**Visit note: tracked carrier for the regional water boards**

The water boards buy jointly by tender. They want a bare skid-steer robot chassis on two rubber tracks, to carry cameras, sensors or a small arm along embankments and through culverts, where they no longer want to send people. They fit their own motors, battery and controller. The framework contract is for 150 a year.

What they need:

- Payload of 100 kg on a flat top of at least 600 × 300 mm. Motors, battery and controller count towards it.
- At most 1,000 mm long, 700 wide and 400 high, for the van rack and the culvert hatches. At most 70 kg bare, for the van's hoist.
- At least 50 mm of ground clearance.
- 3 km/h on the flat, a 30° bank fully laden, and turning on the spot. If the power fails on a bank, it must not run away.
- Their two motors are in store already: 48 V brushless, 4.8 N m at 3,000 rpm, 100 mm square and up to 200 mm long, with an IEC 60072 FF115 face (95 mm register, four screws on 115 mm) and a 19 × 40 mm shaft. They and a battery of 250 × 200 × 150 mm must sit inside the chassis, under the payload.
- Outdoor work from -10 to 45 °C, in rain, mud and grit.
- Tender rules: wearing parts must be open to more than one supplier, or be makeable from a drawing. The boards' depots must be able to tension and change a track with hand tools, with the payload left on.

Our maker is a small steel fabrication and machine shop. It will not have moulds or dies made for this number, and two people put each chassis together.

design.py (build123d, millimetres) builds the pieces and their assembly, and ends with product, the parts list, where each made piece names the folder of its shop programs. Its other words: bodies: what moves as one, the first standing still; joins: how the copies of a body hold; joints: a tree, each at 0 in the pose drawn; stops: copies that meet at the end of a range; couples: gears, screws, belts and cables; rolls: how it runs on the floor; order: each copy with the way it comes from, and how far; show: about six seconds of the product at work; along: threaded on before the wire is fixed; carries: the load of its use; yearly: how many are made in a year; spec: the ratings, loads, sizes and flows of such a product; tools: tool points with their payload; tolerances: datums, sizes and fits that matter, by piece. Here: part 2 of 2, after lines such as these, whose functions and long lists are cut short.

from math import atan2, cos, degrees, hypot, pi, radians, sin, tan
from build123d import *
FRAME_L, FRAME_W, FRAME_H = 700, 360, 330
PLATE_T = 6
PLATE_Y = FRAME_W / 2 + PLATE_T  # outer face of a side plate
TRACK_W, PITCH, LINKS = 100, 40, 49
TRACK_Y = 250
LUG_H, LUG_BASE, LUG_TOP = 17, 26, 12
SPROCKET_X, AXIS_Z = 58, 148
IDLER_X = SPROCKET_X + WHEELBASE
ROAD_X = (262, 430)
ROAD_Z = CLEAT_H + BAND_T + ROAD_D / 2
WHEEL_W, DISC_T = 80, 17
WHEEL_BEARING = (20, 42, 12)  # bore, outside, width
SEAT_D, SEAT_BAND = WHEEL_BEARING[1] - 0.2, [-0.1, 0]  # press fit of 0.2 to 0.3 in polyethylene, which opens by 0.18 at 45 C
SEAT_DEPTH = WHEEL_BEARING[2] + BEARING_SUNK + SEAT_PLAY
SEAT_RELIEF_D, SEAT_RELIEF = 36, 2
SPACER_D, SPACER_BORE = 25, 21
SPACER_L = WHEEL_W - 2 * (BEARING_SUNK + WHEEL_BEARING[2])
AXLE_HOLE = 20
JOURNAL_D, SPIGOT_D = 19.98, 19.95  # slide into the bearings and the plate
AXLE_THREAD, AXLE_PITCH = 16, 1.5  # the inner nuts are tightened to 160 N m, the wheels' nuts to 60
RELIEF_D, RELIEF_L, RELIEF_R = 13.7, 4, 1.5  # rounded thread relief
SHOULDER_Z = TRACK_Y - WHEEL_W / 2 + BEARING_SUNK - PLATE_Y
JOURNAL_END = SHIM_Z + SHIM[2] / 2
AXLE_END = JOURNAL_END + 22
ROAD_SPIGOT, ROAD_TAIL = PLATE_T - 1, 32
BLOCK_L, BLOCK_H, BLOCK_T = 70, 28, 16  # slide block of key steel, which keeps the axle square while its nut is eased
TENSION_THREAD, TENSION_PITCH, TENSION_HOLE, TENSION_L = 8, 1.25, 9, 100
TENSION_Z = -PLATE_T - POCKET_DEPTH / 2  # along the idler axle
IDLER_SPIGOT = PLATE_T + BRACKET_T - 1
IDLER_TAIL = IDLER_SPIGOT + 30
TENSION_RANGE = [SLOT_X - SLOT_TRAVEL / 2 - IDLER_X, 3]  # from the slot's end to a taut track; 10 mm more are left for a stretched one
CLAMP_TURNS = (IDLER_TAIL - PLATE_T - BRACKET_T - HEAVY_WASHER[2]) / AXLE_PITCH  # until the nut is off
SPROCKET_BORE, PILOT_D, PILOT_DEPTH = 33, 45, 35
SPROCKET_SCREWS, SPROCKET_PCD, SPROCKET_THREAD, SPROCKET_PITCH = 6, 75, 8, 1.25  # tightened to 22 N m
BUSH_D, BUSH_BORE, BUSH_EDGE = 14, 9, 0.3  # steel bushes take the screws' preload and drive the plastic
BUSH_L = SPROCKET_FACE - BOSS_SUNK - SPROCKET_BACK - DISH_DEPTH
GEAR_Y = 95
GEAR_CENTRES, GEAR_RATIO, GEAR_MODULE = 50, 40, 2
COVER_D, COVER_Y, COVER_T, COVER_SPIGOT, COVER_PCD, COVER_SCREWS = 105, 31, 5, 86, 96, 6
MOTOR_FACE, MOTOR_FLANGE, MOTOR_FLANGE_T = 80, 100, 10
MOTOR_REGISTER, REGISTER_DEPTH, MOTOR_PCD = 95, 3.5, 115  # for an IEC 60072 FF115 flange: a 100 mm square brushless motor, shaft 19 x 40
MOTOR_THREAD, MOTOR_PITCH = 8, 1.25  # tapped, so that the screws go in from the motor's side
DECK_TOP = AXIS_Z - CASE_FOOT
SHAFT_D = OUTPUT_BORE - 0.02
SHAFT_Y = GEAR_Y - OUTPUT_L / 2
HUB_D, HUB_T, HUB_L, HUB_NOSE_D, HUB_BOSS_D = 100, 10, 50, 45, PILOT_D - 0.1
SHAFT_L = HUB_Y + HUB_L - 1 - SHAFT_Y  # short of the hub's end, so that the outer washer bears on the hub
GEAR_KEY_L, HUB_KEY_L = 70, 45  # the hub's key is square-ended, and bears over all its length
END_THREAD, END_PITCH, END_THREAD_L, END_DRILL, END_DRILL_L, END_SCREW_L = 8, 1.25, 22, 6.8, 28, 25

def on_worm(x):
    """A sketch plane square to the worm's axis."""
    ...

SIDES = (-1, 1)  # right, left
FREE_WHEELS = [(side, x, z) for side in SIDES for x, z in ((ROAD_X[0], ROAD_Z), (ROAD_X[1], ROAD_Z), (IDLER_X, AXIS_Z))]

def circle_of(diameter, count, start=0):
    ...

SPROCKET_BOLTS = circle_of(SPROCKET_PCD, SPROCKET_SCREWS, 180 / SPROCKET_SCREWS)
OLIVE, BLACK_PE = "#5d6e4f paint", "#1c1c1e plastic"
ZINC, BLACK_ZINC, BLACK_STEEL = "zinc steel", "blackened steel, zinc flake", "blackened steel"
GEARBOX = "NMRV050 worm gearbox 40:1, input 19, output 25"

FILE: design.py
FLANGE_UNIT = "UCFC205 flange bearing unit with set screws"
MILD, PLATE_STEEL, C45 = "mild steel S235", "structural steel S355", "steel C45"
AXLE_STEEL = "alloy steel 42CrMo4"  # quenched and tempered as sold, so that the threads bear what an 8.8 bolt does
AXLE_NUT = f"ISO10511 M{AXLE_THREAD}x{AXLE_PITCH}"
GENERAL = "ISO 2768-mK"
POLYETHYLENE = "HDPE"


def made(folder, material, finish, **more):
    return {"folder": folder, "material": material, "finish": finish, **more}


def in_gearbox(material, finish, grams):
    return {"bought": GEARBOX, "material": material, "finish": finish, "grams": grams}


def thread(male, d, pitch, start, end):
    return {"male": male, "d": d, "pitch": pitch, "from": start, "to": end}


def fit(at, size, ra):
    return {"at": at, "size": size, "ra": ra}


def length_within(bore, outside, length, band):
    wall = (bore + outside) / 4
    return {"general": GENERAL, "datums": [[wall, 0, 0]], "features": [{"at": [wall, 0, length], "place": band}]}


def axle_threads(spigot, tail):
    return [thread(True, AXLE_THREAD, AXLE_PITCH, [0, 0, a], [0, 0, b]) for a, b in ((JOURNAL_END + RELIEF_L, AXLE_END), (-spigot - RELIEF_L, -tail))]


def names(piece, k=0, each=1):
    """The copies of a piece that belong to side or wheel k."""
    return [f"{piece}-{k * each + n}" for n in range(1, each + 1)]


def every(counts, k):
    return [copy for piece, each in counts.items() for copy in names(piece, k, each)]


pieces = {
    "Side plate": made("side_plate", PLATE_STEEL, OLIVE),
    "Gearbox plate": made("gearbox_plate", MILD, OLIVE),
    "Cross member": made("cross_member", PLATE_STEEL, OLIVE),
    "Bearer": made("bearer", MILD, OLIVE),
    "Post": made("post", MILD, OLIVE),
    "Long rail": made("long_rail", MILD, OLIVE),
    "End rail": made("end_rail", MILD, OLIVE),
    "Tension bracket": made("tension_bracket", PLATE_STEEL, OLIVE),
    "Slide block": made("slide_block", C45, BLACK_ZINC, threads=[thread(False, TENSION_THREAD, TENSION_PITCH, [AXLE_HOLE / 2, 0, 0], [BLOCK_L / 2, 0, 0])]),
    "Sprocket": made("sprocket", POLYETHYLENE, BLACK_PE),
    "Idler": made("idler", POLYETHYLENE, BLACK_PE),
    "Road wheel": made("road_wheel", POLYETHYLENE, BLACK_PE),
    "Road wheel axle": made("road_axle", AXLE_STEEL, ZINC, threads=axle_threads(ROAD_SPIGOT, ROAD_TAIL)),
    "Idler axle": made("idler_axle", AXLE_STEEL, ZINC, threads=axle_threads(IDLER_SPIGOT, IDLER_TAIL)),
    "Bearing spacer": made("bearing_spacer", MILD, ZINC),
    "Drive shaft": made("drive_shaft", C45, BLACK_STEEL),
    "Shaft sleeve": made("shaft_sleeve", MILD, ZINC),
    "Sprocket hub": made("sprocket_hub", C45, ZINC),
    "Sprocket bush": made("sprocket_bush", PLATE_STEEL, ZINC),
    "End washer": made("end_washer", C45, BLACK_ZINC),
    "Track": {"bought": "rubber track 100 x 40 x 49, natural rubber on aramid cord", "material": "rubber NR", "finish": "#33363c rubber", "grams": 2900},
    "Gearbox housing": in_gearbox("aluminium A380", "aluminium", 1150),
    "Gearbox cover": in_gearbox("aluminium A380", "aluminium", 180),
    "Gearbox flange": {**in_gearbox("aluminium A380", "aluminium", 200), "threads": [thread(False, MOTOR_THREAD, MOTOR_PITCH, *[list((on_worm(x).location * at).position) for x in (MOTOR_FACE, MOTOR_FACE - MOTOR_FLANGE_T)]) for at in circle_of(MOTOR_PCD, 4, 45)]},
    "Gearbox cover screw": in_gearbox("bolt steel 23MnB4", ZINC, 3),
    "Gearbox flange screw": in_gearbox("bolt steel 23MnB4", ZINC, 4),
    "Gearbox end cap": in_gearbox("steel DC01", ZINC, 17),
    "End cap seal": in_gearbox("rubber NBR", "black rubber", 2),
    "Oil plug": in_gearbox("cold-heading steel C10C", ZINC, 8),
    "Input seal": in_gearbox("rubber NBR", "black rubber", 10),
    "Output seal": in_gearbox("rubber NBR", "black rubber", 20),
    "Gearbox hub": in_gearbox("ductile iron", BLACK_STEEL, 740),
    "Worm wheel": in_gearbox("phosphor bronze", "bronze", 240),
    "Worm": in_gearbox("case-hardening steel 16MnCr5", "steel", 330),
    "Worm retaining ring": in_gearbox("spring steel", BLACK_STEEL, 7),
    "Output bearing outer ring": in_gearbox("bearing steel 100Cr6", "steel", 125),
    "Output bearing inner ring": in_gearbox("bearing steel 100Cr6", "steel", 65),
    "Input bearing outer ring": in_gearbox("bearing steel 100Cr6", "steel", 78),
    "Input bearing inner ring": in_gearbox("bearing steel 100Cr6", "steel", 38),
    "Rear bearing outer ring": in_gearbox("bearing steel 100Cr6", "steel", 73),
    "Rear bearing inner ring": in_gearbox("bearing steel 100Cr6", "steel", 33),
    "Input plug": {"bought": "flanged protective plug 19", "material": "LDPE", "finish": "#f0b81e plastic", "grams": 3},
    "Foot screw": {"bought": "ISO4762 M8x25", "finish": BLACK_ZINC},
    "Foot nut": {"bought": "ISO10511 M8", "finish": BLACK_ZINC},
    "Flange bearing": {"bought": FLANGE_UNIT, "material": "cast iron", "finish": "#4f6b52 paint", "grams": 860},
    "Flange bearing inner ring": {"bought": FLANGE_UNIT, "material": "bearing steel 100Cr6", "finish": "steel", "grams": 110},
    "Bearing bolt with thread lock": {"bought": "ISO4017 M10x25", "finish": ZINC},
    "Gearbox key": {"bought": f"DIN 6885 A parallel key 8 x 7 x {GEAR_KEY_L}", "material": C45, "finish": "steel", "grams": 30},
    "Hub key": {"bought": f"DIN 6885 B parallel key 8 x 7 x {HUB_KEY_L}", "material": C45, "finish": "steel", "grams": 20},
    "End screw with thread lock": {"bought": f"ISO10642 M{END_THREAD}x{END_SCREW_L}", "finish": BLACK_ZINC},
    "Sprocket washer": {"bought": "ISO 7093 large washer 8.4 x 24 x 2", "material": C45, "finish": BLACK_ZINC, "grams": 6},
    "Sprocket screw with thread lock": {"bought": "ISO4762 M8x55", "finish": BLACK_ZINC},
    "Axle washer": {"bought": "ISO7089 M16", "finish": ZINC},
    "Axle nut": {"bought": AXLE_NUT, "finish": ZINC},
    "Clamp washer": {"bought": "DIN 6340 heavy washer 17 x 40 x 6", "material": C45, "finish": ZINC, "grams": 48},
    "Clamp nut": {"bought": AXLE_NUT, "finish": ZINC},
    "Tension washer": {"bought": "ISO7089 M8", "finish": BLACK_ZINC},
    "Tension screw": {"bought": f"socket cap screw M8 x {TENSION_L}, 8.8, threaded to the head", "material": "bolt steel 23MnB4", "finish": BLACK_ZINC, "grams": 38,
                      "threads": [thread(True, TENSION_THREAD, TENSION_PITCH, [0, 0, 0], [0, 0, -TENSION_L])]},
    "Wheel bearing outer ring": {"bought": "BEARING 6004"},  # sealed on both sides
    "Wheel bearing inner ring": {"bought": "BEARING 6004"},
    "Wheel washer": {"bought": "DIN 988 support washer 20 x 28 x 2", "material": "spring steel", "finish": ZINC, "grams": 5},
    "Wheel nut": {"bought": AXLE_NUT, "finish": ZINC},
}

# What each gearbox comes with: its fixed parts, and those that turn with the output and with the worm
CASE = {"Gearbox housing": 1, "Gearbox cover": 1, "Gearbox flange": 1, "Gearbox cover screw": COVER_SCREWS, "Gearbox flange screw": 4, "Gearbox end cap": 1, "End cap seal": 1, "Oil plug": 1, "Input seal": 1,
        "Output seal": 2, "Worm retaining ring": 1, "Output bearing outer ring": 2, "Input bearing outer ring": 1, "Rear bearing outer ring": 1}
OUTPUT = {"Gearbox hub": 1, "Worm wheel": 1, "Output bearing inner ring": 2}
INPUT = {"Worm": 1, "Input bearing inner ring": 1, "Rear bearing inner ring": 1}
ON_SHAFT = {"Drive shaft": 1, "Shaft sleeve": 1, "Flange bearing inner ring": 1, "Gearbox key": 1, "Hub key": 1, "End washer": 2, "End screw with thread lock": 2, "Sprocket hub": 1, "Sprocket": 1,
            "Sprocket bush": SPROCKET_SCREWS, "Sprocket washer": SPROCKET_SCREWS, "Sprocket screw with thread lock": SPROCKET_SCREWS}
ON_AXLE = {"Wheel bearing inner ring": 2, "Bearing spacer": 1, "Wheel washer": 1, "Wheel nut": 1}

UP, DOWN, FORWARD, BACK, ACROSS = [0, 0, 1], [0, 0, -1], [1, 0, 0], [-1, 0, 0], [0, 1, 0]
bodies, joins, joints, couples, stops, wheels = {"frame": []}, [], [], [], [], []


def put(copies, way, travel):
    return {"put": copies, "from": way, "travel": travel}


def hinge(name, at, axis, on="frame", **more):
    return {"name": name, "type": "hinge", "on": on, "moves": name, "at": at, "axis": axis, **more}


# The frame is MIG-welded in a jig, with a bar through both bearing bores, then powder-coated
order = [
    {"put": ["Gearbox plate-1"]},
    put(["Side plate-1"], [0, -1, 0], 30),
    put(["Side plate-2"], ACROSS, 30),
    put(names("Cross member", each=2), DOWN, 50),
    put(names("Bearer", each=2), UP, 50),
    put(["Tension bracket-1"], ACROSS, 30),
    put(["Tension bracket-2"], [0, -1, 0], 30),
    put(names("Post", each=4), UP, 50),
    put(names("End rail", each=2), UP, 40),
    put(names("Long rail", each=2), UP, 40),
]

for k, (side, label) in enumerate(zip(SIDES, ("right", "left"))):
    out, into = [0, side, 0], [0, -side, 0]
    one = lambda piece: names(piece, k)[0]
    plate, drive = one("Side plate"), f"{label} sprocket"
    joins += [[plate, other, "weld"] for other in ("Gearbox plate-1", "Cross member-1", "Cross member-2", one("Tension bracket"), *names("Post", k, 2))]
    joins += [[one("Bearer"), cross, "weld"] for cross in names("Cross member", each=2)]
    for end_rail_name, post_name in zip(names("End rail", each=2), names("Post", k, 2)):
        joins += [[one("Long rail"), end_rail_name, "weld"], [post_name, end_rail_name, "weld"], [post_name, one("Long rail"), "weld"]]

    # Worm, worm wheel, keyed shaft, hub and sprocket; the motor's shaft takes the place of the plug
    bodies[drive] = every(OUTPUT, k) + every(ON_SHAFT, k)
    bodies[f"{label} worm"] = every(INPUT, k) + [one("Input plug")]
    joints += [hinge(drive, [SPROCKET_X, side * TRACK_Y, AXIS_Z], ACROSS), hinge(f"{label} worm", [SPROCKET_X, side * GEAR_Y, AXIS_Z + GEAR_CENTRES], FORWARD)]
    couples.append({"follows": f"{label} worm", "drive": drive, "ratio": -GEAR_RATIO, "between": [one("Worm"), one("Worm wheel")], "unit": True})
    bushes, end_washers, end_screws = names("Sprocket bush", k, SPROCKET_SCREWS), names("End washer", k, 2), names("End screw with thread lock", k, 2)
    joins += [[one("Input plug"), one("Worm"), "press"], *[[bush_name, one("Sprocket"), "press"] for bush_name in bushes]]
    wheels.append([drive, one("Sprocket")])
    # Gearbox and sprocket are each built on the bench; the gearbox is screwed down last, where the clamped shaft has drawn it
    order += [
        {"group": f"{label} drive shaft", "steps": [
            {"put": [one("Drive shaft")]},
            put([one("Gearbox key")], FORWARD, 10)]},
        {"group": f"{label} gearbox", "steps": [
            {"put": every(CASE, k) + every(OUTPUT, k) + every(INPUT, k)},
            put([one("Input plug")], FORWARD, 25),
            put([f"@{label} drive shaft"], out, 100),
            put(end_washers[:1], into, 10),
            put(end_screws[:1], into, 30),
            put([one("Shaft sleeve")], out, 130)]},
        {"group": f"{label} sprocket with hub", "steps": [
            {"put": [one("Sprocket")]},
            put(bushes, out, 50),
            put([one("Sprocket hub")], into, 60),
            put(names("Sprocket washer", k, SPROCKET_SCREWS), out, 10),
            put(names("Sprocket screw with thread lock", k, SPROCKET_SCREWS), out, 65)]},
        {"put": [f"@{label} gearbox"], "path": [[0, -side * (SHAFT_Y + SHAFT_L - FRAME_W / 2 + 0.5), 0], [-200, 0, 0]]},
        put([one("Flange bearing"), one("Flange bearing inner ring")], out, 90),
        put(names("Bearing bolt with thread lock", k, 4), out, 35),
        put([one("Hub key")], FORWARD, 10),
        put([f"@{label} sprocket with hub"], out, 70),
        put(end_washers[1:], out, 15),
        put(end_screws[1:], out, 35),
        {"put": names("Foot nut", k, 4)[0::2], "path": [[0, 0, 1], [0, -25, 0]]},
        {"put": names("Foot nut", k, 4)[1::2], "path": [[0, 0, 1], [0, 25, 0]]},
        put(names("Foot screw", k, 4), DOWN, 40),
    ]

    # With the clamp nut eased, the tension screw draws the slide block and its axle against the track's pull, which keeps the screw's head seated; the nut then locks the axle
    slide, screw, clamp = f"{label} tension", f"{label} tension screw", f"{label} clamp nut"
    bodies[slide] = [one("Idler axle"), one("Slide block"), one("Clamp washer")] + every(ON_AXLE, 3 * k + 2)
    bodies[clamp] = [one("Clamp nut")]
    bodies[screw] = [one("Tension screw")]
    joints += [
        hinge(screw, [FRAME_L, side * (PLATE_Y + TENSION_Z), AXIS_Z], [-1, 0, 0], range=[travel * 360 / TENSION_PITCH for travel in TENSION_RANGE], after={clamp: 45}),
        {"name": slide, "type": "slide", "on": "frame", "moves": slide, "at": [IDLER_X, side * PLATE_Y, AXIS_Z], "axis": FORWARD, "range": TENSION_RANGE, "holds_by": [one("Clamp washer"), one("Tension bracket")]},
        {"name": clamp, "type": "screw", "on": slide, "moves": clamp, "at": [IDLER_X, side * PLATE_Y, AXIS_Z], "axis": into, "pitch": AXLE_PITCH, "range": [0, CLAMP_TURNS * 360], "comes_out": True}]
    couples.append({"follows": slide, "drive": screw, "ratio": TENSION_PITCH / 360, "between": [one("Slide block"), one("Tension screw")]})
    stops += [
        {"joint": slide, "at": TENSION_RANGE[0], "between": [one("Idler axle"), one("Tension bracket")]},
        {"joint": slide, "at": TENSION_RANGE[1], "between": [one("Idler"), one("Track")]}]  # no hard stop: the track goes taut, and the slot runs on
    order += [
        put([one("Slide block")], BACK, 80),
        put(names("Road wheel axle", k, 2) + [one("Idler axle")], out, 70),
        put([one("Tension washer")], FORWARD, 10),
        put([one("Tension screw")], FORWARD, TENSION_L + 10),
        put(names("Axle washer", k, 2) + [one("Clamp washer")], into, 35),
        put(names("Axle nut", k, 2) + [one("Clamp nut")], into, 30),
    ]

    # Free wheels: two bearings pressed in, a spacer between their inner rings
    rear, front, idler_name = free_wheels = (f"{label} rear road wheel", f"{label} front road wheel", f"{label} idler")
    for n, (name, wheel) in enumerate(zip(free_wheels, names("Road wheel", k, 2) + [one("Idler")]), 3 * k):
        _, x, z = FREE_WHEELS[n]
        outers, inners = (names(piece, n, 2) for piece in ("Wheel bearing outer ring", "Wheel bearing inner ring"))
        bodies[name] = [wheel, *outers]
        joints.append(hinge(name, [x, side * TRACK_Y, z], ACROSS, on=slide if x == IDLER_X else "frame"))
        couples.append({"follows": name, "drive": drive, "between": [wheel, one("Sprocket")], "belt": one("Track")})
        joins += [[bearing, wheel, "press"] for bearing in outers]
        order.append({"group": name, "steps": [
            {"put": [wheel]},
            put([outers[0], inners[0]], into, 20),
            put(names("Bearing spacer", n), out, 75),
            put([outers[1], inners[1]], out, 20)]})

    # The free wheels are laid in the loose track on the bench, and all slide on together with the tensioner slack:
    # the lugs enter the sprocket's gaps from their open side, and never have to climb a disc
    order += [
        {"group": f"{label} track with wheels", "steps": [
            {"put": [f"@{idler_name}"]},
            {"put": [one("Track")], "in_place": "wound"},
            *[{"put": [f"@{name}"], "path": [[0, 0, LUG_H + 3], [0, side * TRACK_W, 0]]} for name in (rear, front)]]},
        put([f"@{label} track with wheels"], out, 120),
        put(names("Wheel washer", k, 3), out, 30),
        put(names("Wheel nut", k, 3), out, 25),
    ]

# A wheel's two seats, and the distance between their shoulders
SEAT_MIDDLE, SEAT_SHOULDER = (SPACER_L + WHEEL_BEARING[2]) / 2, WHEEL_W / 2 - SEAT_DEPTH
WHEEL_TOLERANCES = {
    "general": GENERAL,
    "datums": [[(SEAT_RELIEF_D + SEAT_D) / 4, 0, SEAT_SHOULDER]],
    "features": [*[fit([SEAT_D / 2, 0, way * SEAT_MIDDLE], SEAT_BAND, 3.2) for way in SIDES], {"at": [(SEAT_RELIEF_D + SEAT_D) / 4, 0, -SEAT_SHOULDER], "place": 0.15}],
}

product = {
    "name": "Rubber-track robot chassis",
    "yearly": 150,
    "pieces": pieces,
    "bodies": bodies,
    "joins": joins,
    "joints": joints,
    "couples": couples,
    "stops": stops,
    "order": order,
    "rolls": {"along": FORWARD, "wheels": wheels},
    # The bare chassis has no motors, battery or controller, so no drives and no cables
    "tools": [{"on": "Long rail-1", "at": [FRAME_L / 2, 0, FRAME_H], "payload_kg": 100}],  # the load lies on all four rails, about their middle
    "carries": [{"on": ["Long rail-1", "Long rail-2", "End rail-1", "End rail-2"], "newtons": 1000}],
    "show": [
        {"move": {"roll": 800}, "seconds": 3},
        {"move": {"roll": 0}, "seconds": 3},
    ],
    "tolerances": {
        "Drive shaft": {"general": GENERAL, "features": [fit([-SHAFT_D / 2, 0, SHAFT_L / 2], "h7", 0.8)]},
        "Sprocket hub": {"general": GENERAL, "features": [fit([0, 0, HUB_L / 2], "H7", 1.6)]},
        "Road wheel axle": {"general": GENERAL, "features": [fit([JOURNAL_D / 2, 0, SHOULDER_Z + WHEEL_BEARING[2]], "h7", 0.8)]},
        "Idler axle": {"general": GENERAL, "features": [fit([JOURNAL_D / 2, 0, SHOULDER_Z + WHEEL_BEARING[2]], "h7", 0.8)]},
        "Slide block": {"general": GENERAL, "features": [fit([0, AXLE_HOLE / 2, 0], "H8", 1.6)]},
        "Side plate": {"general": GENERAL, "datums": [[FRAME_L / 2, AXIS_Z, 0], [SPROCKET_X, DECK_TOP, PLATE_T / 2]],
                       "features": [*[fit([x, ROAD_Z, PLATE_T / 2], "H8", 1.6) for x in ROAD_X], {**fit([SPROCKET_X, AXIS_Z, PLATE_T / 2], "H8", 1.6), "position": 0.1}]},
        "Sprocket": {"general": GENERAL, "features": [fit([PILOT_D / 2, 0, 0], [0, 0.1], 3.2), *[fit([bolt.position.X, bolt.position.Y, 0], [-0.08, 0], 3.2) for bolt in SPROCKET_BOLTS]]},
        "Road wheel": WHEEL_TOLERANCES,
        "Idler": WHEEL_TOLERANCES,
        "Bearing spacer": length_within(SPACER_BORE, SPACER_D, SPACER_L, 0.05),
        "Sprocket bush": length_within(BUSH_BORE, BUSH_D, BUSH_L, 0.05),
    },
    "spec": {
        "size": [870, 624, 330],  # 600 wide over the tracks
        "grams": 55000,
        "use": "vehicle, outdoor",
        "celsius": [-10, 45],
        "mates": [[flange, f"PCD {MOTOR_PCD}"] for flange in names("Gearbox flange", each=2)],
        "loads": [
            *[{"joint": drive, "newton_metres": 130} for drive, _ in wheels],
            {"on": "Idler-2", "newtons": 2400, "way": BACK},  # both runs of the track, with that torque in reverse
            *[{"on": wheel, "newtons": 1550, "way": UP} for wheel in ("Road wheel-1", "Road wheel-2", "Idler-1")],  # one side's laden weight, twice over, on one wheel
        ],
    },
}
